**Background**

A consumer toy brand wants one radio-controlled toy that drives indoors as a motorcycle and flies as a quadcopter. Its buyers are children and parents who would otherwise buy two toys. The brand supplies the controller and charging lead; a contract toy maker builds the rest.

**Goals**

- It looks like a motorcycle on the ground and sends forward video to a phone.
- A child changes it from one form to the other by hand, without tools. Loose pieces are allowed.
- It hovers for 0.11 hours on one charge, using about 18 W at 3.7 V.
- On a hard floor it stands by itself, drives at 4 km/h or more and turns on the spot.
- It survives 5 N at any rotor, along the rotor's axis, as in a hard landing or when a propeller is pulled off.

**Constraints**

- Volume: 100,000 a year.
- Size on the ground: at most 225 mm long, 110 mm wide and 125 mm high. In flight: at most 200 mm wide.
- Mass on the ground: at most 150 g with its cell.
- It charges from the brand's USB lead for one 3.7 V lithium cell, with a two-pole BT2.0 connector, without opening the body.
- It is used on household floors with dust and hair, and outdoors in still air.
- It must pass EN 71-1 and EN 62115. A wall must not reach the turning blades.
- Price aim: USD 18 ex works, without controller and charging lead.
- The maker is a plastics moulder with a hand assembly line. Moving slides in moulds must be few. Line workers have hand drivers and small presses only.

# The design

## What the two forms ask for

Flight sets the mass and the ground form sets the width. Four brushed 8.5 × 20 mm motors, geared to 67 mm propellers, should lift about 125 g at 3.7 V and 150 g on a fresh cell. I estimate the flight form at 105 g. The lift still needs a thrust test, but these figures leave little room for anything used only on the floor.

The load cases are:

- 5 N at a rotor, 27.5 mm from the fold axis: 138 mN m.
- The toy's weight on its wheels, about 1.3 N.
- A stalled motor, which could draw about 6 A.

## Making wheels out of propeller guards

A guard ring of 78 mm looks like a motorcycle wheel when it stands upright. Two on each side, 122 mm apart, make the toy 200 mm long. Each side becomes a wing that hinges along the body's lower edge.

| Choice | Taken | Alternative | Why it loses |
|---|---|---|---|
| Guards | fold down 90° | fixed flat | 174 mm wide on the ground; the limit is 110 |
| Ground drive | flight motors drive rollers | four more motors | left in the wings, 4 × 5.65 g brings flight to about 128 g, more than the rotors lift at 3.7 V |
| Wheel parts | unclipped to fly | left on | four modules of about 7 g bring flight to 133 g |
| What turns | a 31 mm roller under each ring | the whole 78 mm wheel | needs 130:1 for the same speed, and a bearing round the guard |
| Motor position | lying in the arm | standing on the rotor axis | 77 mm across the pods when folded, against 62 |
| Motor type | brushed | brushless | four three-phase controllers work against the price aim |

The camera goes in the headlight, where it faces forward in both forms.

## A fold that stays put

Each wing turns on a 2 mm steel pin. The rollers touch the floor 11.7 mm inboard of the pin, so the toy's weight pushes the wings shut. In flight, lift pushes them against the upper stops.

A 1.9 mm spring wire in the chassis clicks over a lobe on the wing's knuckle. It should let go at about 2.5 N on the ring's edge, or 160 mN m. An outrigger bead stands 22 mm outboard of the pin. Even the full 1.3 N there gives only 29 mN m, so leaning does not open the wing.

Flight sets the wire's thickness. A downward pull of 5 N at a rotor puts 138 mN m on the fold, and a 1.6 mm wire would let go at 65 mN m, or 65 / 27.5 = 2.4 N. Bent by 0.78 mm over a span of 46.6 mm, the 1.9 mm wire presses with 45 N. Its stress is 770 MPa, less than half the strength of hard-drawn wire. The lobe's slope and a friction of about 0.2 give that force an arm of 3.6 mm: 45 × 3.6 = 160 mN m, or 160 / 27.5 = 5.8 N at the rotor. So a propeller can be pulled off without holding the wing.

The detent has a price. The wire always rests on the nylon lobe with about 33 N, and below a friction of 0.13 the fold would give way before 5 N. Whether it stays firm after months and many clicks is to be tested.

## One motor, two jobs

The motor's 10-tooth pinion drives a 22-tooth crown wheel on the rotor shaft. On the shaft's other end sits a small pinion with a split seat. In flight the seat grips a propeller; on the ground the pinion drives the wheel module.

The ratio from motor to roller is 22/10 × 26/10 × 30/10 × 66/22 = 51.5.

| At each roller | Needed | Given |
|---|---|---|
| Speed | 4 km/h | 42,000 / 51.5 = 816 rpm on 31 mm: 4.8 km/h |
| Force | 0.33 N, even if grip equals the weight carried | 0.9 mN m × 51.5 × 65% = 30 mN m, or 1.9 N |

The pinion and first gear have pointed tooth ends, so they find their mesh as the module is pushed in. A closed case keeps most dust out, but hair can still enter beside the roller.

## Standing and turning on a narrow track

The rollers are only 17.6 mm apart across the toy. Two wire outriggers with beads 85 mm apart keep it upright. They are screwed to the rear modules and come off with them, so the change needs no tools. But each bead stands 50 mm from the rotor axis, outside the ring, so the child must tilt the module and thread the bead through.

There is no steering pivot. One side drives against the other and the tyres slip. With 61 mm from the middle to each roller, the turning rate is about 8.8 × 1,330 / 61² = 3 rad/s on a smooth floor. Carpet will be worse.

## Pieces and how they are made

At 100,000 a year every plastic piece earns a mould. Walls are mostly 0.7 to 1 mm, with draft along one opening direction. The chassis and both arm covers need slides for the holes that run along the fold axis; the headlight cowl needs one for its bezel.

| Pieces | Material | Process | Reason or shape rule |
|---|---|---|---|
| Chassis, battery door, arm covers, pod covers | PA6 | injection moulded | tough in thin walls; the pod covers' loops must spring |
| Wings, wheel inserts, gear covers | PP | injection moulded | bends in a crash; ring and insert keep their fit in damp air |
| Propellers, skids, seat | PP | injection moulded | propellers and skids push on by hand |
| Tank, fenders, head, cowl, bezel, handlebar, engine covers | ABS | injection moulded, some painted | takes paint and cement |
| Crown wheel, first gear, roller | acetal | injection moulded | each meshes with a nylon gear |
| Motor pinion, shaft pinion, second gear, second pinion | PA6 | injection moulded | each meshes with an acetal gear |
| Tyre | TPE | injection moulded | stretched onto the roller |
| Rotor shafts, hinge pins | stainless 304 | shafts headed, pins cut to length; all knurled | the knurls hold press fits without glue |
| Outriggers, detent wires | stainless spring steel 301 | outriggers bent from wire, detent wires cut straight | must spring back |
| Motor, battery and barometer pads | rubber, foam | die-cut | flat sheet |
| Flight board | FR4 | etched and assembled | 0.8 mm thick |

Bought parts include motors, sintered bushes, gear pins, screws, camera, video module, connectors and cell.

## Power and wires through the hinge

The cell is a 3.7 V, 600 mAh pouch of 37 × 26 × 8 mm, made to size and low in the body. One of 550 mAh, 25 mm wide and 7.5 mm thick, would hover for only 0.10 h; at the same charge for its volume, this one has room for 550 × (26 × 8) / (25 × 7.5) = 610 mAh. Foam under its middle leaves room to swell. Beside the foam the door is only 65.5 − 65.25 = 0.25 mm away, so whether an aged cell presses on it is to be tested. Its plug hangs below the belly, where it can be pulled and joined to the charging lead.

Four H-bridges let the rollers reverse. Each motor is limited to 2.2 A, inside its connector's 2.5 A rating, and is cut off after 0.3 s at that limit.

Two leads from each motor run through the arm and pass close to the hinge axis, so folding takes almost no length from them.

## Assembly and repair

1. Build each wing with bushes, shafts, motors and covers. Clip in the wheel modules and add the outriggers.
2. Slide the detent wires into the chassis. Screw on the tail, then fit the battery socket and board.
3. Fit the cell and its door.
4. Hold the wings in a jig, against the push of their detent wires, press in the hinge pins and connect the plugs.
5. Lower the finished top and fix it with three screws from below.

The door gives access to a worn cell through two screws. A motor is reached under its pod cover, held by one screw and two snap loops; its leads run under the arm cover, and its plug is under the top.

## Check against the brief

| Target | Verdict |
|---|---|
| 225 × 110 × 125 mm on the ground | met: 200 × 96 × 110 mm, over rings, outriggers and handlebar |
| 200 mm wide in flight | met: 174 mm |
| 150 g on the ground | to be weighed: the budget is 120 g, but a count by piece comes nearer 135 g |
| Hover at 18 W, 3.7 V | to be tested: an estimate of 17.4 W for 103 g makes 17.4 × (105 / 103)^1.5 = 17.9 W at 105 g, or 4.8 A × 3.7 V. The drag of the blades' blunt edges comes on top |
| 0.11 h hover | to be tested: with a tenth of the charge kept back, 2.22 Wh × 0.9 / 18 W = 0.111 h. That leaves only 1% to spare, which the drag of the blunt edges could use up |
| 4 km/h | to be tested: 4.8 km/h by calculation, from an estimated motor speed |
| Stand and turn on the spot | stands on rollers and beads, which at mid-length support it to 8.8 + 33.8 × 61 / 91 = 31 mm each side of its middle; turning by slip is to be tested |
| 5 N at a rotor | to be tested. The arm's root sees about 14 MPa, and in flight form the fold should hold up to 5.8 N downward |
| Change without tools | no step needs a tool; whether a child can manage the clips, the push fits and threading the beads through the rings is to be tested |
| Charging lead, body closed | met: BT2.0 plug under the belly, easiest to reach with the wings open |
| Forward video | to be tested |
| Dust and hair indoors, still air outdoors | to be tested: hair that enters beside the roller can wind round its axle, and the case would then need a closer slot there. Outdoor flight hangs on the thrust test |
| Wall kept off the blades | met for a flat wall up to about 25° of tilt: the rings reach 5.5 mm beyond the tips, which turn up to 10 mm below them at the roller notches. Steeper tilt stays open: the flight board's program must prevent it |
| EN 71-1, EN 62115 | to be tested. The blades turn below the rings, so a finger can reach them from underneath, and from above through the open rings. Closed cages are too heavy: even at half a wheel module's 7 g each, hovering would take 17.4 × (119 / 103)^1.5 = 22 W. Instead the blades' edges are blunt, 0.5 mm thick where 0.25 mm would cut more easily. A strike at full speed must not cut a test finger. Pack and manual, still to be written, must warn to keep fingers, hair and eyes away |
| Few mould slides | met: four moulds need them, for the chassis, the two arm covers and the cowl |
| Hand drivers and small presses | enough for the screws, pins and clips. Soldered leads and beaded outriggers must come ready made, which the parts list doesn't ask for yet |
| USD 18 | not costed: pieces, moulds and assembly time must be priced before release. Brushed motors, shared drive and moulded gears serve it |

The lift margin is the other weak spot: 125 / 105 = 1.2 at 3.7 V, and less if the blunt blades lift less, so climbing will fade as the cell empties. If lift or hover time falls short, the flight form must lose weight or the propellers be reshaped.

Open points, which only trials can settle:

- Blunt blades: no release until they pass the strike test and still lift the toy.
- Hover time: no release until the 600 mAh cell reaches it in flight.
- Firm fold: no release until it holds 5 N at a rotor, new and worn. The chassis mould waits for this, as its holes depend on the wire.

design.py (build123d, millimetres) builds the pieces and their assembly, and ends with product, the parts list, where each made piece names the folder of its shop programs. Its other words: bodies: what moves as one, the first standing still; joins: how the copies of a body hold; joints: a tree, each at 0 in the pose drawn; stops: copies that meet at the end of a range; couples: gears, screws, belts and cables; rolls: how it runs on the floor; cables: drawn only; order: each copy with the way it comes from, and how far; show: about six seconds of the product at work; along: threaded on before the wire is fixed; beside: lies by the product; bends: pressed aside as the other moves; yearly: how many are made in a year; spec: the ratings, loads, sizes and flows of such a product; drives: what moves each axis; balances: it walks, flies, swims or balances. Part 1 of 3:

FILE: design.py
"""Folding motorcycle quadcopter, in its ground form: wheel modules fitted, wings folded down, propellers and skids beside it."""

import functools
from math import acos, atan2, cos, degrees, hypot, pi, radians, sin, sqrt, tan

from build123d import *


# ---------------------------------------------------------------- skeleton
ROTOR_X = 61  # half the wheelbase
ROTOR_Z = 42
HINGE_Y, HINGE_Z = 20.5, 69.5
FOLD = 90
TYRE_R = 15.5  # as fitted
AXLE_V = TYRE_R - ROTOR_Z  # the roller's axle, under the rotor shaft

# ---------------------------------------------------------------- mouldings and fasteners
WALL, SKIN, FRAME, MODULE_WALL = 1.0, 0.9, 0.7, 0.8  # fenders and small shells; tank, head and seat; chassis, wings and their covers; gear covers
DRAFT = 1.0
GAP = 0.1  # between neighbouring shells
LEAD = 0.3  # lead-in chamfers
PRESS = 0.06  # a bush in its seat
KNURLED = 0.02  # under a knurl, whose teeth stand 0.1 higher
SLIP = 0.05  # pins that are shut in, and glued pegs
PIP, PIP_HIGH = 1.4, 0.3  # one pip on a propeller of type A and on its arm, two on type B
DIMPLE, DIMPLE_DEEP, DIMPLE_R = 1.4, 0.3, 2.8  # sinks the gate of a gear that runs close to a wall
SMALL_SCREW, SMALL_PILOT, SMALL_CLEAR, SMALL_BOSS = 1.4, 1.1, 1.6, 3.4
SCREW, PILOT, CLEAR, BOSS = 1.7, 1.3, 1.9, 3.6

# ---------------------------------------------------------------- wing: x forward, v up from the rotor line, w outward from the middle plane
RING_R, RING_BORE, RING_FACE_R = 39, 35.8, 37.1
RING_W0, RING_KNEE, RING_W1 = 8.5, 12.5, 18
NOTCH_HALF, NOTCH_W = 15.4, 11.2
STRUT_ANGLE, STRUT_WIDE, STRUT_DEEP = 60, 1.3, 1.6
STRUT_LINE = [(6.5, 21), (24, 20.2), (36.4, 18)]  # radius, w of its upper edge
CATCH_ANGLES, CATCH_WIDE, CATCH_R, CATCH_W = (42, -42, 160, 200), 2, 35.0, 11  # ledges that the module clips onto, near the struts and the arm, where the ring is stiffest
SHELF_W1, SKIRT_W = 18, 9.5
SHELF_W0 = SHELF_W1 - FRAME
PLATE_X0, PLATE_X1, PLATE_V0, PLATE_V1, PLATE_W = -22.7, 25.7, -2.8, 22.5, 25
FIN_V_FRONT, FIN_V_REAR = -16, -7.3
HINGE_V = HINGE_Z - ROTOR_Z
KNUCKLE_R, KNUCKLE_X0, KNUCKLE_X1, KNUCKLE_WEB = 4.5, -13.1, 14.1, 3
KNUCKLE_MID = (KNUCKLE_X0 + KNUCKLE_X1) / 2
RIDGE_HALF, RIDGE_WIDE, RIDGE_HIGH = 7.2, 1.2, 0.8
HINGE_PIN, HINGE_PIN_LONG, HINGE_PLAY = 2, 33, 0.2
DETENT_WIRE, DETENT_HOLE, DETENT_LONG, DETENT_CHAMFER, DETENT_R, DETENT_ANGLE = 1.9, 2.05, 51, 0.2, 5.5, 35
EAR_THICK, EAR_Y, WIRE_WAY_Y, WIRE_WAY_Z = 2.2, 17.8, 17.1, 67.4  # the detent wire lies in an ear at each end of the chassis, and passes under the lugs' cheeks
LOBE_R, LOBE_ROOT, LOBE_WIDE, LOBE_RAMP, LOBE_CREST = 5.4, 4.3, 4, 28, 7  # the crest lies 7 degrees from the wire at each end of the fold
ARM_R, ARM_END, SEAM_W, ARM_W, MOTOR_W, DOME_W = 6.2, 28.4, 21, 23, 23.4, 23.7
BULGE_X = (21.3, -18)  # centres of the arm cover's round ends
BUMP_X, BUMP_WIDE, BUMP_V, BUMP_W = 22.7, 6, -11.2, 22
POD_R, POD_BOSS, POD_BOSS_W0, POD_BOSS_W1 = 7.2, 5.4, 11.3, 19
NUB_U, NUB_D, NUB_SEAT, NUB_BOSS = 7.8, 3, 20, 4.4  # the boss stands 0.4 clear of the crown wheel
WINDOW_U, WINDOW_LONG, WINDOW_HALF, WINDOW_SILL = (-12.8, -20.8), 4.1, 4.7, 26.6
LOOP_U, LOOP_LONG, LOOP_BAR, LOOP_W, LOOP_TOP, LUG_HIGH, LUG_W = -20, 11.5, 1.3, 16.6, 22.9, 0.5, 17.8
ENGINE_X, ENGINE_V, ENGINE_WIDE, ENGINE_HIGH = 1.5, 13.6, 14.6, 4.1
ENGINE_RIBS, ENGINE_PITCH, ENGINE_GROOVE, ENGINE_PEG_X = 6, 6.15, 1.1, 9.2
PEG = 1.8
ARM_SCREWS = [(8.5, 18), (-7, 18), (13.8, 2), (-10.5, 2)]
SPAR_V, SPAR_WAIST, SPAR_JOG, SPAR_THICK = 4.9, -1.4, 4.5, 0.9  # two ribs that run from motor to motor under the covers
GATE_POST, SADDLE_W, STOP_W = (-3, SPAR_V), 22.8, 20.5  # the motor's stops end 0.4 under its pinion's teeth
ARM_PIPS = (-20, -23)
LEAD_WAYS = (20.5, -19)  # x at which the motor leads cross the hinge
SKID_X, SKID_HALF, SKID_V, SKID_PEG, SKID_PEG_LONG = 3, 10.5, -5, 2, 4.5
SKID_BOSS, SKID_SLIT, SKID_SLIT_DEEP, SKID_GRIP, SKID_TAPER = 4.2, 1.0, 5, 0.15, 2.5  # a taper peg spreads each jaw of its slit socket by 0.15

# ---------------------------------------------------------------- rotor drive: u outward along the arm from the rotor shaft
MOTOR_D, MOTOR_LONG, MOTOR_SHAFT, MOTOR_SHAFT_OUT, MOTOR_U = 8.5, 20, 1.0, 5, -9.3  # coreless motor 8520
PAD_FENCE, PAD_GRIP = 0.8, 0.1  # a low fence pinches the pad all round
SADDLE_U = (MOTOR_U - 1.8, MOTOR_U - MOTOR_LONG + 2)
PAD_U, PAD_LONG, PAD_WIDE, PAD_CORNER, PAD_THICK = -21, 6, 4, 1, 1.5  # the motor presses it in by 0.35
MODULE, PRESSURE, SHIFT, DEDENDUM = 0.4, 20, 0.3, 1.3
BACKLASH, CROWN_BACKLASH = 0.06, 0.14  # of each wheel
POINT, POINT_THICK, PINION_POINT_HIGH, WHEEL_POINT_HIGH = 0.7, 0.05, 0.3, 0.85  # pointed tooth ends, and the share of a tooth's thickness and height that is left at the point
PINION_Z, CROWN_Z = 10, 22
MOTOR_PINION_U, MOTOR_PINION_LONG, MOTOR_PINION_BORE = -7.9, 4.2, 0.97  # the bore that the motor's maker asks for
BUSH_D, BUSH_BORE, BUSH_LONG, BUSH_FLANGE, BUSH_FLANGE_HIGH, BUSH_LEAD = 3, 1.5, 2.6, 4, 0.4, 0.2  # flanged sintered bush
END_PLAY = 0.05  # of the rotor shaft, each way
CROWN_W0, PINION_W1 = POD_BOSS_W1 + BUSH_FLANGE_HIGH + END_PLAY, POD_BOSS_W0 - BUSH_FLANGE_HIGH - END_PLAY  # the rotor's two thrust faces
CROWN_R0, CROWN_R1, CROWN_W1, CROWN_HUB = 4.2, 5.1, 23.5, 3.6
SHAFT, SHAFT_W0, SHAFT_HEAD, SHAFT_HEAD_HIGH, SHAFT_LEAD = 1.5, 4.8, 2.6, 0.6, 0.2
JOURNAL, SHAFT_TAIL = BUSH_BORE - 0.05, 1.2  # the tail is 1.4 over its knurl, and passes the bushes untouched
SPIGOT_W, PINION_W0, SPIGOT_D, SPIGOT_FLATS, COLLAR, COLLAR_HIGH = 1.2, 6.5, 3.2, 2.8, 3, 0.3
PRONG_SLOT, PRONG_ROOT, PRONG_BEND, HUB_CLEAR = 1.0, 4.4, 0.2, 0.2  # a propeller bends each prong of its seat by 0.2
PROP_HUB, PROP_HUB_HIGH, BLADES = 5.6, 8, 3
BLADE_EDGE, BLADE_CAMBER = 0.5, 0.04  # a blade thins to this at its leading and trailing edge; its camber, as a share of its width
BLADE_ROWS = [(1.9, 3.4, 38, 1.3), (7, 6.2, 35, 1.15), (13, 8.8, 28, 1.05), (19, 9.6, 23, 1), (26, 9, 19, 0.95), (33.5, 6.8, 16, 0.95)]  # radius, width in plan, pitch angle, thickness
BLADE_FORM = [(-1, 0), (-0.8, 0.55), (-0.55, 0.9), (0, 1), (0.8, 0.85), (0.93, 0.45), (1, 0)]  # from trailing to leading edge: place, and share of the thickness over that of the edge
BLADE_PIPS = (10, 13)
SKID_ROD, SKID_FOOT_HALF, SKID_HIGH, SKID_SPLAY = 2.4, 19.5, 19, 24

# ---------------------------------------------------------------- wheel module
RIM_R0, RIM_R1, RIM_W1, FLANGE_R, FLANGE_W = 33.95, 34.85, 10.2, 38.4, 7.7
SPOKE_PAIRS, SPOKE_STEP, SPOKE_APART, SPOKE_WIDE, SPOKE_W0, SPOKE_W1 = 7, 36, 6.2, 1.6, 8, 9.5
CLIP_WIDE, CLIP_BARB, CLIP_RAMP, CLIP_TOP = 4, 0.7, 35, 15  # the barb's back slopes, so that a thumb pushes the module out with about 5 N
KEY_R0, KEY_R1, KEY_THICK, KEY_PLAY = 36.4, 37.8, 1.2, 0.1
CASE_R, CASE_TOP_R, CASE_TOP_V, CASE_TRIM_R, CASE_WALL = 18, 12, -4, 35.3, 0.85
CASE_W0, CASE_SPLIT, CASE_STEP, CASE_W1, CASE_EAR_W = 3.5, 11, 13.9, 16.8, 12.8
AXLE_BOSS, AXLE_BOSS_W = 5, 17.4
CASE_SCREWS = [(19.6, -24.3), (-19.6, -24.3), (8.6, -1.5)]
FIRST_Z, SECOND_Z, SECOND_PINION_Z, ROLLER_Z, FIRST_ANGLE = 26, 30, 22, 66, 227
FIRST_W = (6.8, 7.2, 8.4, 12.7)  # hub, wheel, pinion
NECK_D, NECK_FLATS, SECOND_W = 3.2, 2.7, (4.7, 6.3, 11.2, 12.7)  # pinion, neck, wheel
GEAR_PIN, GEAR_PIN_LONG, GEAR_PIN_W, GEAR_PLAY, SIDE_PLAY = 1.5, 12, 3, 0.15, 0.15
TYRE_W0, TYRE_W1, SEAT_R, SEAT_RIBS, TYRE_STRETCH, TREADS, TREAD_DEEP = 7, 10.6, 13.3, 12, 0.25, 48, 0.4
TYRE_GROWTH = 0.4  # the tyre is drawn as moulded; stretched over the ribs of its seat, its tread grows by this much
ROLLER_RIM, ROLLER_W = 11.5, (4.7, 4.8, 6.6, 12.7)  # hub, wheel, wheel, hub
EYE_U, EYE_V, EYE_W, EYE_R = -22.6, -18.2, 11.5, 2
WIRE_D, WIRE_BEND, BEAD_D, BEAD_BORE = 0.9, 1.8, 6, 1.3
BEAD_U, BEAD_W, KNEE_V, KNEE_W = -31, 42.6, -15, 35.5
WASHER_D, WASHER_BORE, WASHER_THICK = 5, 2.2, 0.3  # ISO 7089 M2

# ---------------------------------------------------------------- body
BODY_X0, BODY_X1, BAY_HALF, BELLY_Z, DECK_Z = -25, 26, 14.2, 64.55, 74.2
LUG_R, LUG_PLAY, LUG_SKIRT_Z, LUG_CHEEK = 4.7, 0.2, 67.6, 2.2
TAB_Z, TAB_HALF, TAB_EDGE, FRONT_TAB_X, FRONT_TAB_HALF = 75.4, 11, 2.2, 20.6, 13.4  # the fenders' tabs on the deck
SILL_X, SILL_Y0, SILL_Y1 = 16.5, 18.9, 21.6  # the front fender's strips under the tank's foot
CELL_X, CELL_SIZE, CELL_PLAY, BAY_WALL = 2.2, (37, 26, 8), 0.3, 0.9
FOAM_SIZE, FOAM_CORNER, FOAM_SQUEEZE, WELL_X0, WELL_X1, WELL_HALF = (24, 12, 3), 2, 0.9, -16.6, 19.6, 8.6
HEAD_SCREWS, TANK_SCREW, TAIL_SCREW = [(23.4, 5.5), (23.4, -5.5)], (-19.8, -8), (-21.3, 0)
HEAD_FOOT, HEAD_COLLAR, TANK_PEGS, TAIL_PEG = 3.3, 1.2, [(23.6, 11), (23.6, -11)], (-23.2, -9)  # the shells' pilots
DOOR_SCREWS, SEAT_SCREWS, SEAT_POST_Z = [(22.9, 0), TAIL_SCREW], [(-33, 6), (-33, -6)], 82.5
DOOR_TONGUE, DOOR_TONGUE_HALF = 1.4, 2.4  # the door is thicker under its screws
BOARD_Z, BOARD_THICK, BOARD_SCREWS = 78.4, 0.8, [(2.2, 11.8), (2.2, -11.8), (-13.6, -5)]
BOARD_OUTLINE = [(16.5, 15.5), (-14, 15.5), (-14, 12), (-16.8, 12), (-16.8, 2), (-21.2, 2), (-21.2, -3.6), (-16.8, -3.6), (-16.8, -12), (-14, -12), (-14, -15.5), (16.5, -15.5)]
BOARD_HOLE, BOARD_CORNER = 1.7, 1
BATTERY_SOCKET, BATTERY_PADS, LEDGE = (-19.8, 5.5), (-11.6, 7.4), 0.4  # the socket hangs on a pigtail and opens under the belly
CELL_LEAD, CELL_LEAD_Y, CELL_LEAD_WAY = 1.4, -4.6, 3.6  # 22 AWG
MOTOR_SOCKETS = [(13.4, -12.3), (-9, -12.3), (13.4, 12.3), (-9, 12.3)]
VIDEO_SOCKET, LAMP_SOCKET, AERIAL = (13.4, 3.6), (-13.5, 1.2), (15, -5)
BAROMETER, BAROMETER_PAD, BAROMETER_PAD_CORNER = (-3.6, 3.6), (5, 5, 3), 1  # open-cell foam keeps draught and light from the button's slit off the sensor
SOCKET_LONG, SOCKET_ENDS, SOCKET_HIGH, SOCKET_PITCH, PLUG_OUT, VIDEO_POLES = 5.5, 3, 3.5, 1.25, 1.2, 4  # Molex PicoBlade 53048
POWER_SIZE, POWER_PITCH, POWER_GRIP, POWER_OUT = (4.5, 5.9, 6), 2, 4.9, 7  # BT2.0, two poles
WIFI_X, WIFI_Z, WIFI_TILT, WIFI_SIZE, RIBBON_WIDE = 9.5, 93, 15, (18, 14, 1.8), 6.5  # under the tank's roof, away from cell and board
LEAD_HOLE_Y, LEAD_HOLE = 17, (5.2, 3.2)  # a motor's plug passes it
BUTTON_X, BUTTON_R, BUTTON_ROOT, BUTTON_NECK, BUTTON_SLIT = -7.8, 4.3, -15.5, 2.4, 1.0
BUTTON_LEAF, BUTTON_GAP, SWITCH_HIGH = 0.7, 0.3, 1.9  # the switch clicks 0.25 further down
LAMP_X = -19
# Shell sections: x, foot z, half width at the foot, shoulder z, half width at the shoulder.
TANK_ROWS = [(-25, DECK_Z, 20.2, 84.4, 13.6), (-7, DECK_Z, 20.4, 89.2, 13.2), (8, DECK_Z, 20.4, 93, 12.9), (21, DECK_Z, 20.1, 96, 12.5), (33, DECK_Z, 18.8, 97.6, 12)]
BAND_ROWS = [(-25, DECK_Z, 21.5, 83.6, 15.6), (-15, DECK_Z, 21.5, 86.2, 15.2)]
TANK_SHAPE = dict(bulge=1.2, crown=1.1, corner=2.5)
TANK_X0, TANK_NOSE = -23.2, [(21.2, 97.2), (27.4, 89), (31.4, 80.3)]
FENDER_R = 48.3  # the front fender's top, about the rotor shaft
FRONT_ROWS = [(x, z, foot, ROTOR_Z + sqrt(FENDER_R**2 - (ROTOR_X - x) ** 2), top) for x, z, foot, top in [(25, 65.6, 21.2, 20.2), (31, 71.2, 20, 18.7), (37, 76.2, 18.2, 16.6), (43, 80.4, 15.2, 13.6), (48, 83.5, 12, 10.8), (53, 86.2, 8.8, 7.8)]]
NOSE_X, NOSE_R, NOSE_Z = 26, 25, 86.2
REAR_ROWS = [(-60, 82.6, 9.6, 85.9, 8.9), (-53, 81.8, 14.4, 85.4, 13.4), (-46, 79.6, 17, 84.1, 15.7), (-38, 74.9, 18.5, 81.5, 17), (-31, 69.6, 19.1, 78.1, 17.7), (-24, 65.2, 19.1, 73.8, 18)]
FENDER_SHAPE = dict(bulge=0.15, crown=0, corner=0.9)
TAIL_ROWS = [(-60, 83.8, 8.2, 86.6, 7.2), (-53, 83.4, 13, 90.8, 9), (-45, 82.4, 15.4, 94.2, 9.7)]
TAIL_SHAPE = dict(bulge=0.15, crown=0.3, corner=1.2)
TAIL_X0, TAIL_X1 = -58.8, -46.1
SEAT_ROWS = [(-47, 82.5, 14.8, 93.8, 9.6), (-37.3, 78.5, 16.9, 96.6, 9.8), (-22.5, 72, 17.6, 85, 13.4)]
SEAT_SHAPE = dict(bulge=0.2, crown=0.3, corner=1.2)
CUSHION_DEEP, CUSHION_RIM, CUSHION_GROOVE = 0.5, 2, 1.6
TAIL_LAMP_X, TAIL_LAMP_Z = -43.4, 87.5
# Plan sections: z, rear x, front x, half width, rear and front corner radius.
HEAD_ROWS = [(78, 17.5, 47.5, 18.4, 4, 12), (87, 18.8, 44, 15.4, 4, 10), (99, 20.2, 37.6, 11.8, 4, 7.5)]
HEAD_CAP = (102.3, 23, 34.6, 8.6, 3, 5)
COWL_Z, COWL_X, COWL_HALF, COWL_FOOT_HALF = 98.4, 45.1, 8.6, 12
COWL_SCREWS, COWL_SCREW_Z, COWL_POST_Z = [(41.2, 6.2), (41.2, -6.2)], 83.9, 86.9
BEZEL_Z, BEZEL_X, BEZEL_D, BEZEL_THICK, BEZEL_SPIGOT, LENS_D = 92.8, 44.7, 9.2, 1.7, 6.6, 4.6
DIAL, DIAL_HIGH, DIAL_RIM, BROW = [(21, 3.2), (25.4, 5.2), (21.4, 8.6)], 0.4, 0.6, (21.2, 23.2, 4)  # instrument panel: a hollow wedge each side, and an arc between them
STEM_X, STEM_PEG, STEM_FLAT, STEM_DEEP = 27.5, 3.6, 1.4, 3
YOKE_Z0, YOKE_Z1, FORK_X, FORK_Y, FORK_R, FORK_Z = 104.6, 107.5, 30.6, 8.2, 2.7, 109.7
BAR_SWEEP, BAR_DROOP, BAR_LONG, LEVER_OUT, LEVER_DROP = 40, 6.5, 21, 5.8, 3.1
BAR_Z = YOKE_Z0 + 0.2


# ================================================================ shapes and features that many pieces share
def polar(r, angle):
    return r * cos(radians(angle)), r * sin(radians(angle))


def turned(profile):
    """A solid of revolution about z from (radius, z) corners."""
    return Solid.revolve(Face(Wire.make_polygon([(r, 0, z) for r, z in profile])), 360, Axis.Z)


def cone(x, y, root, tip, d, draft=DRAFT):
    """A round body of diameter d at its root that narrows toward its tip."""
    return Pos(x, y) * turned([(0, root), (d / 2, root), (d / 2 - abs(tip - root) * tan(radians(draft)), tip), (0, tip)])


def block(x0, x1, y0, y1, root, tip, draft=DRAFT):
    """A block of these sides at its root that narrows toward its tip."""
    long, wide, high, way = abs(x1 - x0), abs(y1 - y0), abs(tip - root), 1 if tip > root else -1
    less, foot = high * tan(radians(draft)), Plane((min(x0, x1), (y0 + y1 + way * wide) / 2, root), x_dir=(1, 0, 0), z_dir=(0, -way, 0))
    return Solid.make_wedge(long, high, wide, less, less, long - less, wide - less, foot)


def bore(x, y, mouth, end, d, lead=LEAD, draft=0.0):
    """A cored hole with a lead-in at its mouth."""
    way = 1 if end > mouth else -1
    return Pos(x, y) * turned([(0, mouth), (d / 2 + lead, mouth), (d / 2, mouth + way * lead), (d / 2 - abs(end - mouth) * tan(radians(draft)), end), (0, end)])


def peg(x, y, root, tip, d, lead=LEAD, draft=0.0):
    """A peg with a lead-in at its tip."""
    way, end = 1 if tip > root else -1, d / 2 - abs(tip - root) * tan(radians(draft))
    return Pos(x, y) * turned([(0, root), (d / 2, root), (end, tip - way * lead), (end - lead, tip), (0, tip)])


def along_x(shape, y, z):
    """Lays a shape that was drawn along z on the line through (y, z) along x."""
    return Pos(0, y, z) * Rot(0, 90, 0) * shape


def outline(points):
    """A closed face on the xy plane; a point in a list of its own is passed by an arc."""
    edges, ring = [], [*points, points[0]]
    for k, point in enumerate(points):
        if isinstance(point, list):
            edges.append(Edge.make_three_point_arc(ring[k - 1], point[0], ring[k + 1]))
        elif not isinstance(ring[k + 1], list):
            edges.append(Edge.make_line(point, ring[k + 1]))
    return Face(Wire(edges))


def across(points, y0=-40, y1=40):
    """A side profile (x, z), extruded along y."""
    return Solid.extrude(Plane.XZ.offset(-y0) * outline(points), (0, y1 - y0, 0))


def lengthwise(points, x0, x1):
    """A cross profile (y, z), extruded along x."""
    return Solid.extrude(Plane.YZ.offset(x0) * outline(points), (x1 - x0, 0, 0))


def rib_along(line, thick, root, tip, draft=0.6):
    """A drafted rib that follows a line of (x, y) corners, with mitred bends."""
    ways = [(Vector(b) - Vector(a)).normalized() for a, b in zip(line, line[1:])]
    mitres = [Vector(-a.Y - b.Y, a.X + b.X) / (1 + a.dot(b)) for a, b in zip([ways[0], *ways], [*ways, ways[-1]])]
    level = lambda z, half: Wire.make_polygon([Vector(*corner, z) + mitre * half * side for side in (1, -1) for corner, mitre in list(zip(line, mitres))[::side]])
    return Solid.make_loft([level(root, thick / 2), level(tip, thick / 2 - abs(tip - root) * tan(radians(draft)))], True)


def revolved(points, angle=360):
    """A profile (radius, z) with arcs, turned about z."""
    return Solid.revolve(Plane.XZ * outline(points), angle, Axis.Z)


def arch(x, z0, foot, z1, top, bulge, crown, corner):
    """A shell's section across x: curved sides that lean in from the foot, rounded shoulders and a crown."""
    side = hypot(foot - top, z1 - z0)
    my, mz = (foot + top) / 2 + bulge * (z1 - z0) / side, (z0 + z1) / 2 + bulge * (foot - top) / side
    face = outline([(foot, z0), [(my, mz)], (top, z1), *([[(0, z1 + crown)]] if crown else []), (-top, z1), [(-my, mz)], (-foot, z0)])
    face = face.fillet_2d(corner, [v for v in face.vertices() if v.Y > z0 + 0.01])
    return Plane.YZ.offset(x) * face.outer_wire()


def hull(rows, shape, wall=0.0, ruled=False):
    """A shell's outer body, lofted through its sections; with a wall, the room inside it, open below."""
    wires = []
    for k, (x, z0, foot, z1, top) in enumerate(rows):
        a, b = rows[max(k - 1, 0)], rows[min(k + 1, len(rows) - 1)]
        rise, flare, lean = (b[3] - a[3]) / (b[0] - a[0]), (b[2] - a[2]) / (b[0] - a[0]), (foot - top) / (z1 - z0)
        roof, side = wall * hypot(1, rise), wall * sqrt(1 + flare**2 + lean**2)
        wires.append(arch(x, z0 - wall, foot - side + lean * wall * 0.6, z1 - roof, top - side + lean * roof, shape["bulge"], shape["crown"], max(shape["corner"] - wall, 0.4)))
    return Solid.make_loft(wires, ruled)


def plan(z, x0, x1, half, rear_r, front_r, wall=0.0):
    """A level section with rounded corners."""
    face = outline([(x0 + wall, wall - half), (x1 - wall, wall - half), (x1 - wall, half - wall), (x0 + wall, half - wall)])
    face = face.fillet_2d(front_r - wall, face.vertices().group_by(Axis.X)[-1])
    face = face.fillet_2d(rear_r - wall, face.vertices().group_by(Axis.X)[0])
    return Pos(0, 0, z) * face.outer_wire()


def involute(angle):
    return tan(angle) - angle


def tooth_half(teeth, shift, radius):
    """Half the angle that a tooth fills at this radius."""
    pitch, pressure = MODULE * teeth / 2, radians(PRESSURE)
    thick = MODULE * (pi / 2 + 2 * shift * tan(pressure)) - BACKLASH
    return thick / (2 * pitch) + involute(pressure) - involute(acos(min(1, pitch * cos(pressure) / radius)))


def gear(teeth, shift=0.0, thick=1.0, high=1.0):
    """The outline of an involute spur gear, with a tooth on +x; thick and high shrink each tooth toward its pointed end."""
    pitch = MODULE * teeth / 2
    root, tip = pitch - MODULE * (DEDENDUM - shift), pitch + MODULE * (1 + shift - 0.3 * max(shift, 0))
    start = max(root, pitch * cos(radians(PRESSURE)))
    flank = lambda k, radius, way: polar(root + high * (radius - root), 360 * k / teeth + way * thick * degrees(tooth_half(teeth, shift, radius)))
    points = []
    for k in range(teeth):
        up = [flank(k, start, -1), [flank(k, (start + tip) / 2, -1)], flank(k, tip, -1)]
        down = [flank(k, tip, 1), [flank(k, (start + tip) / 2, 1)], flank(k, start, 1)]
        points += [flank(k, root, -1), *up, *down, flank(k, root, 1)] if start > root else up + down
    return outline(points)


def pointed_ends(teeth, shift, root, tip, high):
    """Tooth ends that turn the mating gear aside as the wheel module is pushed home."""
    return Solid.make_loft([Pos(0, 0, root) * gear(teeth, shift).outer_wire(), Pos(0, 0, tip) * gear(teeth, shift, POINT_THICK, high).outer_wire()], True)


def gate_dimple(z):
    return cone(DIMPLE_R, 0, z, z + DIMPLE_DEEP, DIMPLE, 20)


def apart(a, b):
    return MODULE * (a + b) / 2


FIRST_AT = polar(apart(PINION_Z, FIRST_Z), FIRST_ANGLE)
_span = hypot(FIRST_AT[0], FIRST_AT[1] - AXLE_V)
_near, _far = apart(PINION_Z, SECOND_Z), apart(SECOND_PINION_Z, ROLLER_Z)
SECOND_ANGLE = degrees(atan2(AXLE_V - FIRST_AT[1], -FIRST_AT[0]) + acos((_near**2 + _span**2 - _far**2) / (2 * _near * _span)))
SECOND_AT = tuple(a + b for a, b in zip(FIRST_AT, polar(_near, SECOND_ANGLE)))
PIN_SPOTS = [FIRST_AT, SECOND_AT, (0, AXLE_V)]
ROLLER_ANGLE = degrees(atan2(AXLE_V - SECOND_AT[1], -SECOND_AT[0]))


def meshed(turn, toward, driver, driven):
    """The angle at which a driven wheel meshes with its driver."""
    return toward + 180 + 180 / driven - (turn - toward) * driver / driven


FIRST_TURN = meshed(0, FIRST_ANGLE, PINION_Z, FIRST_Z)
SECOND_TURN = meshed(FIRST_TURN, SECOND_ANGLE, PINION_Z, SECOND_Z)
ROLLER_TURN = meshed(SECOND_TURN, ROLLER_ANGLE, SECOND_PINION_Z, ROLLER_Z)


# ================================================================ body
DETENT_Y, DETENT_Z = HINGE_Y - DETENT_R * cos(radians(DETENT_ANGLE)), HINGE_Z - DETENT_R * sin(radians(DETENT_ANGLE))
LUGS = [(KNUCKLE_X1 + LUG_PLAY, BODY_X1), (KNUCKLE_X0 - LUG_PLAY, BODY_X0)]  # inner and outer end of each hinge lug
ROOF_Z, DOOR_Z = DECK_Z - FRAME, BELLY_Z + FRAME
WELL_Z = ROOF_Z - CELL_SIZE[2] - FOAM_SIZE[2] + FOAM_SQUEEZE
POWER_Z = DOOR_Z + FRAME  # the battery socket's mouth
WIFI = Pos(WIFI_X, 0, WIFI_Z) * Rot(0, -WIFI_TILT, 0) * Rot(180, 0, 0)


def lug_profile(side, wall=0.0):
    r = LUG_R - wall
    round_top = [(side * HINGE_Y, HINGE_Z + r), [(side * (HINGE_Y + r / sqrt(2)), HINGE_Z + r / sqrt(2))], (side * (HINGE_Y + r), HINGE_Z)]
    if wall:
        return [(side * BAY_HALF, HINGE_Z + r), *round_top, (side * (HINGE_Y + r + 0.15), BELLY_Z - 1), (side * (BAY_HALF + 0.15), BELLY_Z - 1)]
    return [(side * (BAY_HALF - 0.6), DECK_Z), *round_top, [(side * (HINGE_Y + r / sqrt(2)), HINGE_Z - r / sqrt(2))], (side * HINGE_Y, HINGE_Z - r), (side * (BAY_HALF - 0.6), HINGE_Z - r)]


def hinge_hole(inner, outer):
    """The pin's seat in a lug's cheek, and the way to it through the lug's end wall."""
    way, seat = 1 if outer > inner else -1, HINGE_PIN - KNURLED
    mouth = inner + way * (LUG_CHEEK + 0.2)
    return turned([(0, outer), (seat / 2 + LEAD, outer), (seat / 2 + LEAD, mouth), (seat / 2, mouth - way * LEAD), (seat / 2, inner - way * GAP), (0, inner - way * GAP)])


def detent_hole(inner, outer):
    """The detent wire's seat in an ear."""
    return bore(0, 0, outer, outer - (EAR_THICK + GAP) * (1 if outer > inner else -1), DETENT_HOLE, 0.2)


def round_socket(more, root, tip, draft):
    """A block that stands this much outside the battery socket."""
    (x, y), long, wide = BATTERY_SOCKET, POWER_SIZE[0] / 2 + more, POWER_SIZE[1] / 2 + more
    return block(x - long, x + long, y - wide, y + wide, root, tip, draft)


def make_chassis():
    with BuildPart() as chassis:
        add(block(BODY_X0, BODY_X1, -BAY_HALF, BAY_HALF, DECK_Z, BELLY_Z, 0.6))
        for side in (1, -1):
            for inner, outer in LUGS:
                way = 1 if outer > inner else -1
                add(lengthwise(lug_profile(side), -30, 30) & block(inner, outer, -30, 30, DECK_Z, BELLY_Z, 0.6))
                add(lengthwise(lug_profile(side, BAY_WALL), -30, 30) & block(inner + way * (LUG_CHEEK + 0.2), outer - way * 1.1, -30, 30, DECK_Z, BELLY_Z - 2, -0.6), mode=Mode.SUBTRACT)
                add(block(inner + way * (LUG_CHEEK + 0.15), outer + way, side * (BAY_HALF + 0.1), side * 30, LUG_SKIRT_Z, BELLY_Z - 1, -0.6), mode=Mode.SUBTRACT)
                add(along_x(hinge_hole(inner, outer), side * HINGE_Y, HINGE_Z), mode=Mode.SUBTRACT)
                add(block(inner - way, inner + way * (LUG_CHEEK + 1), side * (BAY_HALF - 0.05), side * WIRE_WAY_Y, WIRE_WAY_Z, BELLY_Z - 1, -0.6), mode=Mode.SUBTRACT)
                add(block(outer - way * (EAR_THICK + 0.1), outer, side * (BAY_HALF - 0.6), side * (EAR_Y + 0.1), DECK_Z, BELLY_Z, 0.6))
                add(along_x(detent_hole(inner, outer), side * DETENT_Y, DETENT_Z), mode=Mode.SUBTRACT)
            add(block(-RIDGE_HALF, RIDGE_HALF, side * (BAY_HALF - 2), side * (HINGE_Y - GAP), DECK_Z, TAB_Z, 0))  # the wing's upper stop
            for x in LEAD_WAYS:
                with BuildSketch(Plane.XY.offset(DECK_Z)):
                    with Locations((x, side * LEAD_HOLE_Y)):
                        RectangleRounded(*LEAD_HOLE, 0.8)
                extrude(amount=-2, mode=Mode.SUBTRACT)
        add(block(BODY_X0 + BAY_WALL, BODY_X1 - BAY_WALL, BAY_WALL - BAY_HALF, BAY_HALF - BAY_WALL, ROOF_Z, BELLY_Z - 1, -0.6), mode=Mode.SUBTRACT)  # battery bay
        front, rear, wall_y = CELL_X + CELL_SIZE[0] / 2 + CELL_PLAY, CELL_X - CELL_SIZE[0] / 2 - CELL_PLAY, BAY_HALF - BAY_WALL / 2
        add(block(front, front + FRAME + 0.05, -wall_y, wall_y, ROOF_Z, DOOR_Z, 0.5))
        for y0, y1 in ((-wall_y, CELL_LEAD_Y - CELL_LEAD_WAY / 2), (CELL_LEAD_Y + CELL_LEAD_WAY / 2, wall_y)):  # each side of the cell's leads
            add(block(rear - BAY_WALL, rear, y0, y1, ROOF_Z, DOOR_Z, 0.6))
        add(round_socket(BAY_WALL + SLIP, ROOF_Z, DOOR_Z, 0.6))
        for (x, y), wall in zip(DOOR_SCREWS, (BODY_X1 - BAY_WALL / 2, BODY_X0 + BAY_WALL / 2)):
            add(block(front + FRAME / 2 if x > 0 else x + BOSS / 2, wall, y - BOSS / 2, y + BOSS / 2, ROOF_Z, DOOR_Z, 0.6))
            add(bore(x, y, DOOR_Z, ROOF_Z - 1, PILOT), mode=Mode.SUBTRACT)
        for x, y in BOARD_SCREWS:
            add(cone(x, y, DECK_Z, BOARD_Z, SMALL_BOSS + 0.2))
            add(bore(x, y, BOARD_Z, DECK_Z, SMALL_PILOT), mode=Mode.SUBTRACT)
        for x, y in (*HEAD_SCREWS, TANK_SCREW):
            add(cone(x, y, ROOF_Z, DECK_Z, CLEAR, 0), mode=Mode.SUBTRACT)
        add(bore(*TAIL_SCREW, DECK_Z, ROOF_Z - 1, PILOT), mode=Mode.SUBTRACT)
        add(peg(*TAIL_PEG, DECK_Z, TAB_Z, PEG))
        for x, y in TANK_PEGS:
            add(bore(x, y, DECK_Z, ROOF_Z, PEG + 2 * SLIP), mode=Mode.SUBTRACT)
        add(round_socket(SLIP, POWER_Z, DECK_Z, -0.6), mode=Mode.SUBTRACT)  # the socket drops onto two ledges, which take the plug's pull
        add(round_socket(SLIP + 0.4, DECK_Z, DECK_Z - 0.4, 45), mode=Mode.SUBTRACT)
        add(round_socket(SLIP, DOOR_Z, POWER_Z, 0) & block(-30, 0, BATTERY_SOCKET[1] - POWER_SIZE[1] / 2 + LEDGE, BATTERY_SOCKET[1] + POWER_SIZE[1] / 2 - LEDGE, DOOR_Z, POWER_Z, 0), mode=Mode.SUBTRACT)
    return chassis.part


def door_well(wall=0.0):
    """The well that stiffens the door, holds the foam pad and leaves the cell room to swell."""
    return block(WELL_X0 + wall, WELL_X1 - wall, wall - WELL_HALF, WELL_HALF - wall, DOOR_Z, WELL_Z - FRAME + wall, 3)


def make_battery_door():
    with BuildPart() as door:
        with BuildSketch(Plane.XY.offset(BELLY_Z)):
            with Locations(((BODY_X0 + BODY_X1) / 2, 0)):
                RectangleRounded(BODY_X1 - BODY_X0 - 2 * (BAY_WALL + GAP), 2 * (BAY_HALF - BAY_WALL - GAP), 1)
            for y, wide, reach in ((BATTERY_SOCKET[1], POWER_GRIP + 0.8, POWER_SIZE[0] / 2), (CELL_LEAD_Y, CELL_LEAD_WAY, CELL_LEAD)):  # notches for the cell's plug and its leads
                with Locations((BODY_X0, y)):
                    RectangleRounded(2 * (BATTERY_SOCKET[0] + reach - BODY_X0), wide, 0.5, mode=Mode.SUBTRACT)
            with Locations(TANK_SCREW):
                Circle(2.1, mode=Mode.SUBTRACT)  # way for the driver
            with Locations(*[(x + 2, y) for x, y in HEAD_SCREWS]):
                SlotOverall(8.2, 4.2, mode=Mode.SUBTRACT)
            with Locations((CELL_X, 10.8), (CELL_X, -10.8)):
                with GridLocations(10, 0, 3, 1):
                    SlotOverall(7, 1.6, mode=Mode.SUBTRACT)  # vents
        extrude(amount=FRAME)
        add(door_well())
        add(block(BODY_X0 + BAY_WALL + GAP, BODY_X1 - BAY_WALL - GAP, -DOOR_TONGUE_HALF, DOOR_TONGUE_HALF, BELLY_Z, DOOR_Z - DOOR_TONGUE))
        add(door_well(FRAME), mode=Mode.SUBTRACT)
        for x, y in DOOR_SCREWS:
            add(cone(x, y, DOOR_Z - DOOR_TONGUE, DOOR_Z, CLEAR, 0), mode=Mode.SUBTRACT)
    return door.part


def make_battery_pad():
    with BuildPart() as pad:
        with BuildSketch():
            RectangleRounded(*FOAM_SIZE[:2], FOAM_CORNER)
        extrude(amount=FOAM_SIZE[2])
    return pad.part


def over_fender(x, lift=GAP):
    return x, ROTOR_Z + sqrt((FENDER_R + lift) ** 2 - (ROTOR_X - x) ** 2)


def front_fender_room(lift=GAP):
    """All that lies under the front fender's top."""
    return across([over_fender(23, lift), [over_fender(40, lift)], over_fender(56, lift), (56, 60), (23, 60)])


def tank_limit(wall=0.0):
    """The tank seen from the side: an upright back, and a nose that falls to the fender."""
    (x0, z0), (x1, z1), (x2, z2) = TANK_NOSE
    return across([(TANK_X0 + wall - 0.3, 66), (TANK_X0 + wall + 1, 104), (x0 - 1.4 * wall - 7, 104), (x0 - 1.4 * wall, z0), [(x1 - 1.2 * wall, z1)], (x2 - 1.1 * wall, z2), (x2 - 1.1 * wall + 4, 66)])


@functools.cache
def tank_body(wall=0.0):
    return hull(TANK_ROWS, TANK_SHAPE, wall) & tank_limit(wall)


def make_tank():
    with BuildPart() as tank:
        add(hull(TANK_ROWS, TANK_SHAPE))
        add(hull(BAND_ROWS, dict(TANK_SHAPE, bulge=1, corner=2)) & block(-30, BAND_ROWS[-1][0] - GAP, -30, 30, 70, 95, 2))  # raised band round the back
        add(tank_limit(), mode=Mode.INTERSECT)
        add(tank_body(SKIN), mode=Mode.SUBTRACT)
        add(tank_body(BUTTON_LEAF) & block(BUTTON_ROOT + 0.2, BUTTON_X - 2, -BUTTON_NECK - 0.5, BUTTON_NECK + 0.5, 84, 92, 0), mode=Mode.SUBTRACT)  # the button bends here
        x, y = TANK_SCREW
        add((cone(x, y, TAB_Z, 92, BOSS, -0.6) + block(x - 3, x, y - 0.7, y + 0.7, 82.6, 92, -0.6)) & tank_body(SKIN / 2))
        add(bore(x, y, TAB_Z, TAB_Z + 5.5, PILOT), mode=Mode.SUBTRACT)
        add(cone(BUTTON_X, 0, BOARD_Z + BOARD_THICK + SWITCH_HIGH + BUTTON_GAP, 92, 2, -1) & tank_body(SKIN / 2))  # the button's plunger
        add(WIFI * block(1 - WIFI_SIZE[0] / 2, WIFI_SIZE[0] / 2 - 1, -5, 5, -1, 0, 25) & tank_body(SKIN / 2))  # flat for the WiFi module
        for px, py in TANK_PEGS:  # pegs through the fender's tab into the deck, each on a rib that stands on the tab
            add((cone(px, py, TAB_Z, 98, PEG, -0.6) + block(px - 1.8, 33, py - SKIN / 2, py + SKIN / 2, TAB_Z, 98, -0.6)) & tank_body(SKIN / 2))
            add(peg(px, py, TAB_Z, ROOF_Z - 0.5, PEG))
        with BuildSketch(Plane.XY.offset(86)):  # the slit that frees the power button, wide enough for a blade of steel
            with Locations((BUTTON_X, 0)):
                Circle(BUTTON_R + BUTTON_SLIT)
                Rectangle(BUTTON_X - BUTTON_ROOT, 2 * (BUTTON_NECK + BUTTON_SLIT), align=(Align.MAX, Align.CENTER))
                Circle(BUTTON_R, mode=Mode.SUBTRACT)
                Rectangle(BUTTON_X - BUTTON_ROOT, 2 * BUTTON_NECK, align=(Align.MAX, Align.CENTER), mode=Mode.SUBTRACT)
        extrude(amount=8, mode=Mode.SUBTRACT)
        add(cone(LAMP_X, 0, 84, 90, 1.2, 0), mode=Mode.SUBTRACT)  # status lamp
        add(front_fender_room() - block(15, BODY_X1 - 0.8, -FRONT_TAB_HALF, FRONT_TAB_HALF, 60, 80, 0), mode=Mode.SUBTRACT)
        for side in (1, -1):
            add(block(SILL_X - GAP, 40, side * FRONT_TAB_HALF, side * 25, 70, DECK_Z + SKIN + SLIP, 0), mode=Mode.SUBTRACT)
        add(block(-RIDGE_HALF - 0.3, RIDGE_HALF + 0.3, -25, 25, 70, TAB_Z + GAP), mode=Mode.SUBTRACT)
        add(lengthwise([(-11.6, 70), (11.6, 70), (10.8, 82.6), (-10.8, 82.6)], -26, x - BOSS / 2 - 0.15), mode=Mode.SUBTRACT)  # way for the tail lamp's leads
        add(block(TANK_NOSE[0][0] - 0.7, 40, -9, 9, 70, 100, 0.6), mode=Mode.SUBTRACT)  # way for the head's bosses
    return tank.part


def front_nose(wall=0.0):
    return Pos(NOSE_X, 0) * turned([(0, 60), (NOSE_R - wall + 0.5, 60), (NOSE_R - wall, NOSE_Z - 0.4 * wall), (NOSE_R - wall - 8, NOSE_Z + 8 - 0.4 * wall), (0, NOSE_Z + 8)])


@functools.cache
def front_fender_body(wall=0.0):
    return hull(FRONT_ROWS, FENDER_SHAPE, wall) & front_nose(wall)


def wire_stops(x0, x1):
    """Two end walls of a fender, which shut the detent wires in."""
    return [block(x0, x1, side * (DETENT_Y - 1), side * 22, DETENT_Z - 0.6, 80, -0.6) for side in (1, -1)]


def make_front_fender():
    with BuildPart() as fender:
        add(front_fender_body())
        add(front_fender_body(WALL), mode=Mode.SUBTRACT)
        for stop in wire_stops(BODY_X1 - 0.5, BODY_X1 + GAP + WALL):
            add(stop & front_fender_body(WALL / 2))
        add(block(15, BODY_X1 + GAP, -30, 30, 78, 64, -0.6), mode=Mode.SUBTRACT)
        past_leads = LEAD_WAYS[0] + LEAD_HOLE[0] / 2 + 0.3
        sill = [(past_leads, SILL_Y0), (SILL_X, SILL_Y0), (SILL_X, SILL_Y1), (past_leads, SILL_Y1), (BODY_X1 + 0.3, SILL_Y0 + 0.6)]
        with BuildSketch(Plane.XY.offset(DECK_Z)):
            Polygon(*[(x, -y) for x, y in sill], *sill[::-1], align=None)
        extrude(amount=SKIN)
        add(block(FRONT_TAB_X, BODY_X1 + 0.3, -FRONT_TAB_HALF, FRONT_TAB_HALF, DECK_Z, TAB_Z, 0))  # tab
        for x, y in HEAD_SCREWS:  # collars for the head's feet
            add(cone(x, y, TAB_Z, TAB_Z + HEAD_COLLAR, HEAD_FOOT + 2 * WALL))
            add(bore(x, y, TAB_Z + HEAD_COLLAR, TAB_Z, HEAD_FOOT + 2 * SLIP), mode=Mode.SUBTRACT)
            add(cone(x, y, DECK_Z, TAB_Z, CLEAR, 0), mode=Mode.SUBTRACT)
        for x, y in TANK_PEGS:
            add(bore(x, y, TAB_Z, DECK_Z, PEG + 2 * SLIP), mode=Mode.SUBTRACT)
        for x, y in COWL_SCREWS:
            add(cone(x, y, COWL_SCREW_Z, COWL_POST_Z, SMALL_BOSS, 0))
            add(cone(x, y, COWL_SCREW_Z, COWL_POST_Z, SMALL_CLEAR, 0), mode=Mode.SUBTRACT)
    return fender.part


def head_body(wall=0.0):
    z, *cap = HEAD_CAP
    rows = [plan(*row, wall * 1.12) for row in HEAD_ROWS[:-1]] + [plan(HEAD_ROWS[-1][0] - 0.3 * wall, *HEAD_ROWS[-1][1:], wall * 1.12), plan(z - wall, *cap, wall * 0.45)]
    return Solid.make_loft(rows, True)


def head_seat(lift=GAP):
    """What the steering head sits on, seen from the side: the tank's nose and the front fender."""
    (x0, z0), (x1, z1), (x2, z2) = TANK_NOSE
    return across([(10, 70), (10, z0 + lift - GAP), (x0 + lift, z0 + lift - GAP), [(x1 + lift, z1 + lift - GAP)], over_fender(x2 + lift, lift), [over_fender(43, lift)], over_fender(56, lift), (56, 70)])

def make_steering_head():
    with BuildPart() as head:
        add(head_body())
        add(head_body(SKIN), mode=Mode.SUBTRACT)
        add(head_seat(), mode=Mode.SUBTRACT)
        add(lengthwise([(-9.6, 80), (9.6, 80), (7.2, 97.6), (-7.2, 97.6)], 35, 50), mode=Mode.SUBTRACT)  # way for the camera
        inside = head_body(SKIN / 2) & block(TANK_NOSE[0][0] - 0.2, 30, -10, 10, 70, 110, 0)
        for x, y in HEAD_SCREWS:
            add(cone(x, y, TAB_Z, 90, HEAD_FOOT, -0.5))
            add(cone(x, y, TAB_Z, 103, HEAD_FOOT, -0.5) & inside & block(10, 30, -10, 10, 90, 110, 0))
            add(bore(x, y, TAB_Z, TAB_Z + 6, PILOT), mode=Mode.SUBTRACT)
        top = HEAD_CAP[0]
        add(cone(STEM_X, 0, top - SKIN / 2, top - STEM_DEEP - WALL, STEM_PEG + 2.4))
        add(cone(STEM_X, 0, top, top - STEM_DEEP - WALL, SMALL_CLEAR, 0), mode=Mode.SUBTRACT)
        add(bore(STEM_X, 0, top, top - STEM_DEEP, STEM_PEG) - block(STEM_X + STEM_FLAT, 40, -5, 5, 90, top - LEAD, 0), mode=Mode.SUBTRACT)
        apex, ends, half = BROW
        with BuildSketch(Plane.XY.offset(top + DIAL_HIGH)) as dials:
            for side in (1, -1):
                Polygon(*[(x, side * y) for x, y in DIAL][::side], align=None)
        panel = extrude(amount=-4, taper=-1, mode=Mode.PRIVATE)
        brow = outline([(ends, half), [(apex, 0)], (ends, -half), (ends + WALL, -half), [(apex + WALL, 0)], (ends + WALL, half)])
        add((panel + extrude(Pos(0, 0, top + DIAL_HIGH) * brow, 3, dir=(0, 0, -1), mode=Mode.PRIVATE)) - head_body(SKIN / 2) - head_seat(0.6))
        with BuildSketch(Plane.XY.offset(top + DIAL_HIGH)):
            add(dials.sketch)
            offset(amount=-DIAL_RIM)
        extrude(amount=-DIAL_HIGH - 0.1, mode=Mode.SUBTRACT)
    return head.part


def cowl_body(wall=0.0):
    def level(z, front, half):
        return Wire.make_polygon([(30, -half, z), (front - 1.8, -half, z), (front, 1.4 - half, z), (front, half - 1.4, z), (front - 1.8, half, z), (30, half, z)])

    body = Solid.make_loft([level(84, COWL_X + 0.1 - 1.2 * wall, COWL_FOOT_HALF - wall), level(COWL_Z - wall, COWL_X - 0.45 - 1.2 * wall, COWL_HALF - 0.8 * wall)], True)
    return body.fillet(1.6 - wall, [e for e in body.edges().group_by(Axis.Z)[-1] if e.center().X > 31])


def head_clearance(gap=GAP):
    return Solid.make_loft([plan(*row, -gap) for row in (*HEAD_ROWS, HEAD_CAP)], True)


def make_headlight_cowl():
    with BuildPart() as cowl:
        add(cowl_body())
        add(cowl_body(WALL), mode=Mode.SUBTRACT)
        add(head_clearance(), mode=Mode.SUBTRACT)
        add(front_fender_room(), mode=Mode.SUBTRACT)
        for x, y in COWL_SCREWS:
            add(cone(x, y, COWL_POST_Z, COWL_Z, 3, -0.6) & cowl_body(WALL / 2))
            add(bore(x, y, COWL_POST_Z, COWL_POST_Z + 4, SMALL_PILOT, 0.15), mode=Mode.SUBTRACT)
        add(along_x(cone(0, 0, BEZEL_X, 50, BEZEL_D + 0.2, 0), 0, BEZEL_Z), mode=Mode.SUBTRACT)
        add(along_x(bore(0, 0, BEZEL_X, BEZEL_X - 2, BEZEL_SPIGOT), 0, BEZEL_Z), mode=Mode.SUBTRACT)
    return cowl.part


def make_bezel():
    with BuildPart() as bezel:
        add(peg(0, 0, 0, BEZEL_THICK, BEZEL_D))
        add(peg(0, 0, 0, -1.8, BEZEL_SPIGOT - 2 * SLIP, 0.2))
        with BuildSketch(Plane.XY.offset(BEZEL_THICK)):
            Circle(3.5)
            with PolarLocations(3.7, 8):
                Circle(0.6, mode=Mode.SUBTRACT)
            Circle(2, mode=Mode.SUBTRACT)
        extrude(amount=-0.3, mode=Mode.SUBTRACT)
        add(bore(0, 0, -1.8, 0.4, LENS_D + 2 * SLIP, 0.2), mode=Mode.SUBTRACT)
        add(bore(0, 0, BEZEL_THICK, 0, 2.2), mode=Mode.SUBTRACT)
    return bezel.part


def bar_frame(droop=BAR_DROOP):
    """The left handlebar: x along it, y backward."""
    return Pos(FORK_X, FORK_Y, BAR_Z) * Rot(0, 0, 90 + BAR_SWEEP) * Rot(0, droop, 0)


def make_handlebar():
    with BuildPart() as bar:
        grip = [(0, 1), (1.4, 1), (1.4, 4), (1.8, 4), (1.8, 5), (1.4, 5), (1.4, 5.8), (2.3, 6.2), (2.3, 9.6), (1.5, 10), (1.5, 10.5), (2.1, 10.5), (2.1, 11.5), (1.55, 11.7), (1.65, 15), (1.5, 18.4), (1.85, 18.6), (1.85, 19.8), (1, BAR_LONG), (0, BAR_LONG)]
        add(bar_frame() * along_x(turned(grip), 0, 0))
        lever = revolved([(0, 4), (1.2, 4), (1.2, 8), (0.8, 9.5), (0.7, 17.6), [(1.45, 18.9)], (0, 20.3)])
        add(bar_frame() * along_x(lever, -LEVER_OUT, -LEVER_DROP))
        bracket = lengthwise([(0, 0.6), (-2.6, 0.6), (-LEVER_OUT - 0.2, 1.6 - LEVER_DROP), (-LEVER_OUT - 0.2, -0.6 - LEVER_DROP), (-3.2, -0.6 - LEVER_DROP), (0, -0.9)], 2, 10)
        add(bar_frame() * bracket & bar_frame(0) * block(4.2, 7.2, -10, 5, -8, 2, 0))
        mirror(about=Plane.XZ)
        with BuildSketch(Plane.XY.offset(YOKE_Z0)):
            Polygon((STEM_X + 2.6, 0), (FORK_X + 2.3, FORK_Y), (FORK_X - 2.3, FORK_Y + 0.4), (STEM_X - 2.6, 0), (FORK_X - 2.3, -FORK_Y - 0.4), (FORK_X + 2.3, -FORK_Y), align=None)
        extrude(amount=YOKE_Z1 - YOKE_Z0 - 0.2)
        for side in (1, -1):
            add(Pos(FORK_X, side * FORK_Y) * turned([(0, 102.5), (FORK_R - 0.3, 102.5), (FORK_R, BAR_Z), (FORK_R - 0.05, YOKE_Z1), (2.35, YOKE_Z1), (2.3, FORK_Z - LEAD), (2, FORK_Z), (0, FORK_Z)]))
            add(cone(FORK_X, side * FORK_Y, FORK_Z, YOKE_Z0 + 1, 2.5, 2), mode=Mode.SUBTRACT)
        top = HEAD_CAP[0]
        add(Pos(STEM_X, 0) * turned([(0, top), (2.3, top), (2.5, YOKE_Z0 - 0.5), (3.6, YOKE_Z0 - 0.5), (3.6, BAR_Z), (3.5, YOKE_Z1 + 0.6), (0, YOKE_Z1 + 0.6)]))
        with BuildSketch(Plane.XY.offset(YOKE_Z1 + 0.6)):
            with Locations((STEM_X, 0)):
                Circle(2.6)
                Rectangle(6, 0.9, mode=Mode.SUBTRACT)
                Rectangle(0.9, 6, mode=Mode.SUBTRACT)
        extrude(amount=-1.5, mode=Mode.SUBTRACT)
        add(peg(STEM_X, 0, top, top - STEM_DEEP, STEM_PEG - GAP) - block(STEM_X + STEM_FLAT - GAP / 2, 40, -5, 5, 90, top, 0))  # keyed peg
        add(bore(STEM_X, 0, top - STEM_DEEP, top + 1.6, SMALL_PILOT, 0.15), mode=Mode.SUBTRACT)
    return bar.part


def rear_limit(wall=0.0):
    return block(TAIL_X0 + wall - 0.4, BODY_X0 + 5, -30, 30, 60, 100)


def under(points):
    """All that lies under a smooth side line through (x, z)."""
    line = Edge.make_spline([Vector(x, -40, z) for x, z in points])
    a, b = line @ 0, line @ 1
    corners = [b, b + (30, 0, 0), Vector(b.X + 30, -40, 40), Vector(a.X - 30, -40, 40), a - (30, 0, 0), a]
    return Solid.extrude(Face(Wire([line, *(Edge.make_line(p, q) for p, q in zip(corners, corners[1:]))])), (0, 80, 0))


def rear_fender_room(lift=GAP):
    return under([(x, z + lift) for x, _, _, z, _ in REAR_ROWS])


@functools.cache
def rear_fender_body(wall=0.0):
    tail = hull(TAIL_ROWS, TAIL_SHAPE, wall) & block(-70, TAIL_X1 + 0.1 + 0.4 * bool(wall), -30, 30, 78, 100, 0.6)
    return (hull(REAR_ROWS, FENDER_SHAPE, wall) + tail) & rear_limit(wall)


def make_rear_fender():
    with BuildPart() as fender:
        add(rear_fender_body())
        for x, y in SEAT_SCREWS:
            add(cone(x, y, 74, SEAT_POST_Z, 6, 2) - rear_fender_room(-WALL / 2))
        add(block(TAIL_LAMP_X - 2, TAIL_LAMP_X, -2.7, 2.7, 82, TAIL_LAMP_Z + 0.5) - rear_fender_room(-WALL / 2))  # lamp cradle
        add(rear_fender_body(WALL), mode=Mode.SUBTRACT)
        for stop in wire_stops(BODY_X0 - GAP - WALL, BODY_X0 + 0.5):
            add(stop & rear_fender_body(WALL / 2))
        add(block(BODY_X0 - GAP, -10, -30, 30, 64, 80, -0.6), mode=Mode.SUBTRACT)
        add(block(BODY_X0 - 1.6, TANK_SCREW[0] + 2.4, -TAB_HALF, TAB_EDGE, DECK_Z, TAB_Z, 0))  # tab
        for x, y in (TANK_SCREW, TAIL_SCREW):
            add(cone(x, y, DECK_Z, TAB_Z, CLEAR, 0), mode=Mode.SUBTRACT)
        add(bore(*TAIL_PEG, DECK_Z, TAB_Z, PEG + 2 * SLIP), mode=Mode.SUBTRACT)
        for x, y in SEAT_SCREWS:
            add(cone(x, y, 74, SEAT_POST_Z - WALL, 3.8, 1), mode=Mode.SUBTRACT)
            add(cone(x, y, 80, SEAT_POST_Z, CLEAR, 0), mode=Mode.SUBTRACT)
        add(lengthwise([(-1.55, TAIL_LAMP_Z + 1), (-1.52, TAIL_LAMP_Z), [(0, TAIL_LAMP_Z - 1.52)], (1.52, TAIL_LAMP_Z), (1.55, TAIL_LAMP_Z + 1)], TAIL_LAMP_X - 2.2, TAIL_LAMP_X + 0.2), mode=Mode.SUBTRACT)
    return fender.part


def seat_body(wall=0.0):
    return Pos(0, 0, -CUSHION_DEEP * wall / SKIN) * hull(SEAT_ROWS, SEAT_SHAPE, wall, ruled=True)


def make_seat():
    with BuildPart() as seat:
        add(seat_body())
        add(seat_body(SKIN), mode=Mode.SUBTRACT)
        (x0, _, _, _, peak), (x1, _, _, _, front) = SEAT_ROWS[1:]
        with BuildSketch(Plane.XY.offset(80)) as cushion:
            for rim, mode in ((CUSHION_RIM, Mode.ADD), (CUSHION_RIM + CUSHION_GROOVE, Mode.SUBTRACT)):  # a groove round the cushion
                Polygon((x0 + rim, rim - peak + 0.3), (x1, rim - front + 0.8), (x1, front - rim - 0.8), (x0 + rim, peak - rim - 0.3), align=None, mode=mode)
            fillet(cushion.vertices().group_by(Axis.X)[0], 1.5)
        add(extrude(amount=20, mode=Mode.PRIVATE) - Pos(0, 0, -CUSHION_DEEP * 1.25) * seat_body(), mode=Mode.SUBTRACT)
        for x, y in SEAT_SCREWS:
            add(cone(x, y, SEAT_POST_Z, 98, BOSS, -0.6) & seat_body(SKIN * 0.7))
            add(bore(x, y, SEAT_POST_Z, SEAT_POST_Z + 6.5, PILOT), mode=Mode.SUBTRACT)
        add(rear_fender_room(), mode=Mode.SUBTRACT)
        add(block(TAIL_X1 + GAP, TANK_X0 - 2 * GAP, -30, 30, DECK_Z + GAP, 100, 0.6), mode=Mode.INTERSECT)
    return seat.part


# ================================================================ wings
def d_profile(r, foot, centre=ARM_W):
    """Half of the arm's section: a quarter round on a drafted skirt."""
    return [(r + (centre - foot) * tan(radians(DRAFT)), foot), (r, centre), [(r / sqrt(2), centre + r / sqrt(2))], (0, centre + r)]


def sleeve(r, foot, x0, x1):
    low, side, (mid,), top = d_profile(r, foot)
    return lengthwise([low, side, [top], (-side[0], side[1]), (-low[0], low[1])], x0, x1)


def dome(r, foot, centre, angle=360):
    return revolved([(0, foot), *d_profile(r, foot, centre)], angle)


def ring_inside(wall=FRAME):
    """The room within a guard ring, or with a smaller wall a body that ends inside the ring."""
    r, top = RING_R - wall, RING_W1 - wall
    return revolved([(0, RING_W0 - 1), (r, RING_W0 - 1), (r - 0.18, RING_KNEE), [(r - 0.63, 15.2)], (RING_FACE_R - 0.55 * wall, top), (0, top)])


def strut_profile(up, down):
    (r0, w0), (r1, w1), (r2, w2) = STRUT_LINE
    return [(r0, w0 - up), [(r1, w1 - up)], (r2, w2 - up * 0.7), (r2, w2 - down * 0.7), [(r1, w1 - down)], (r0, w0 - down)]
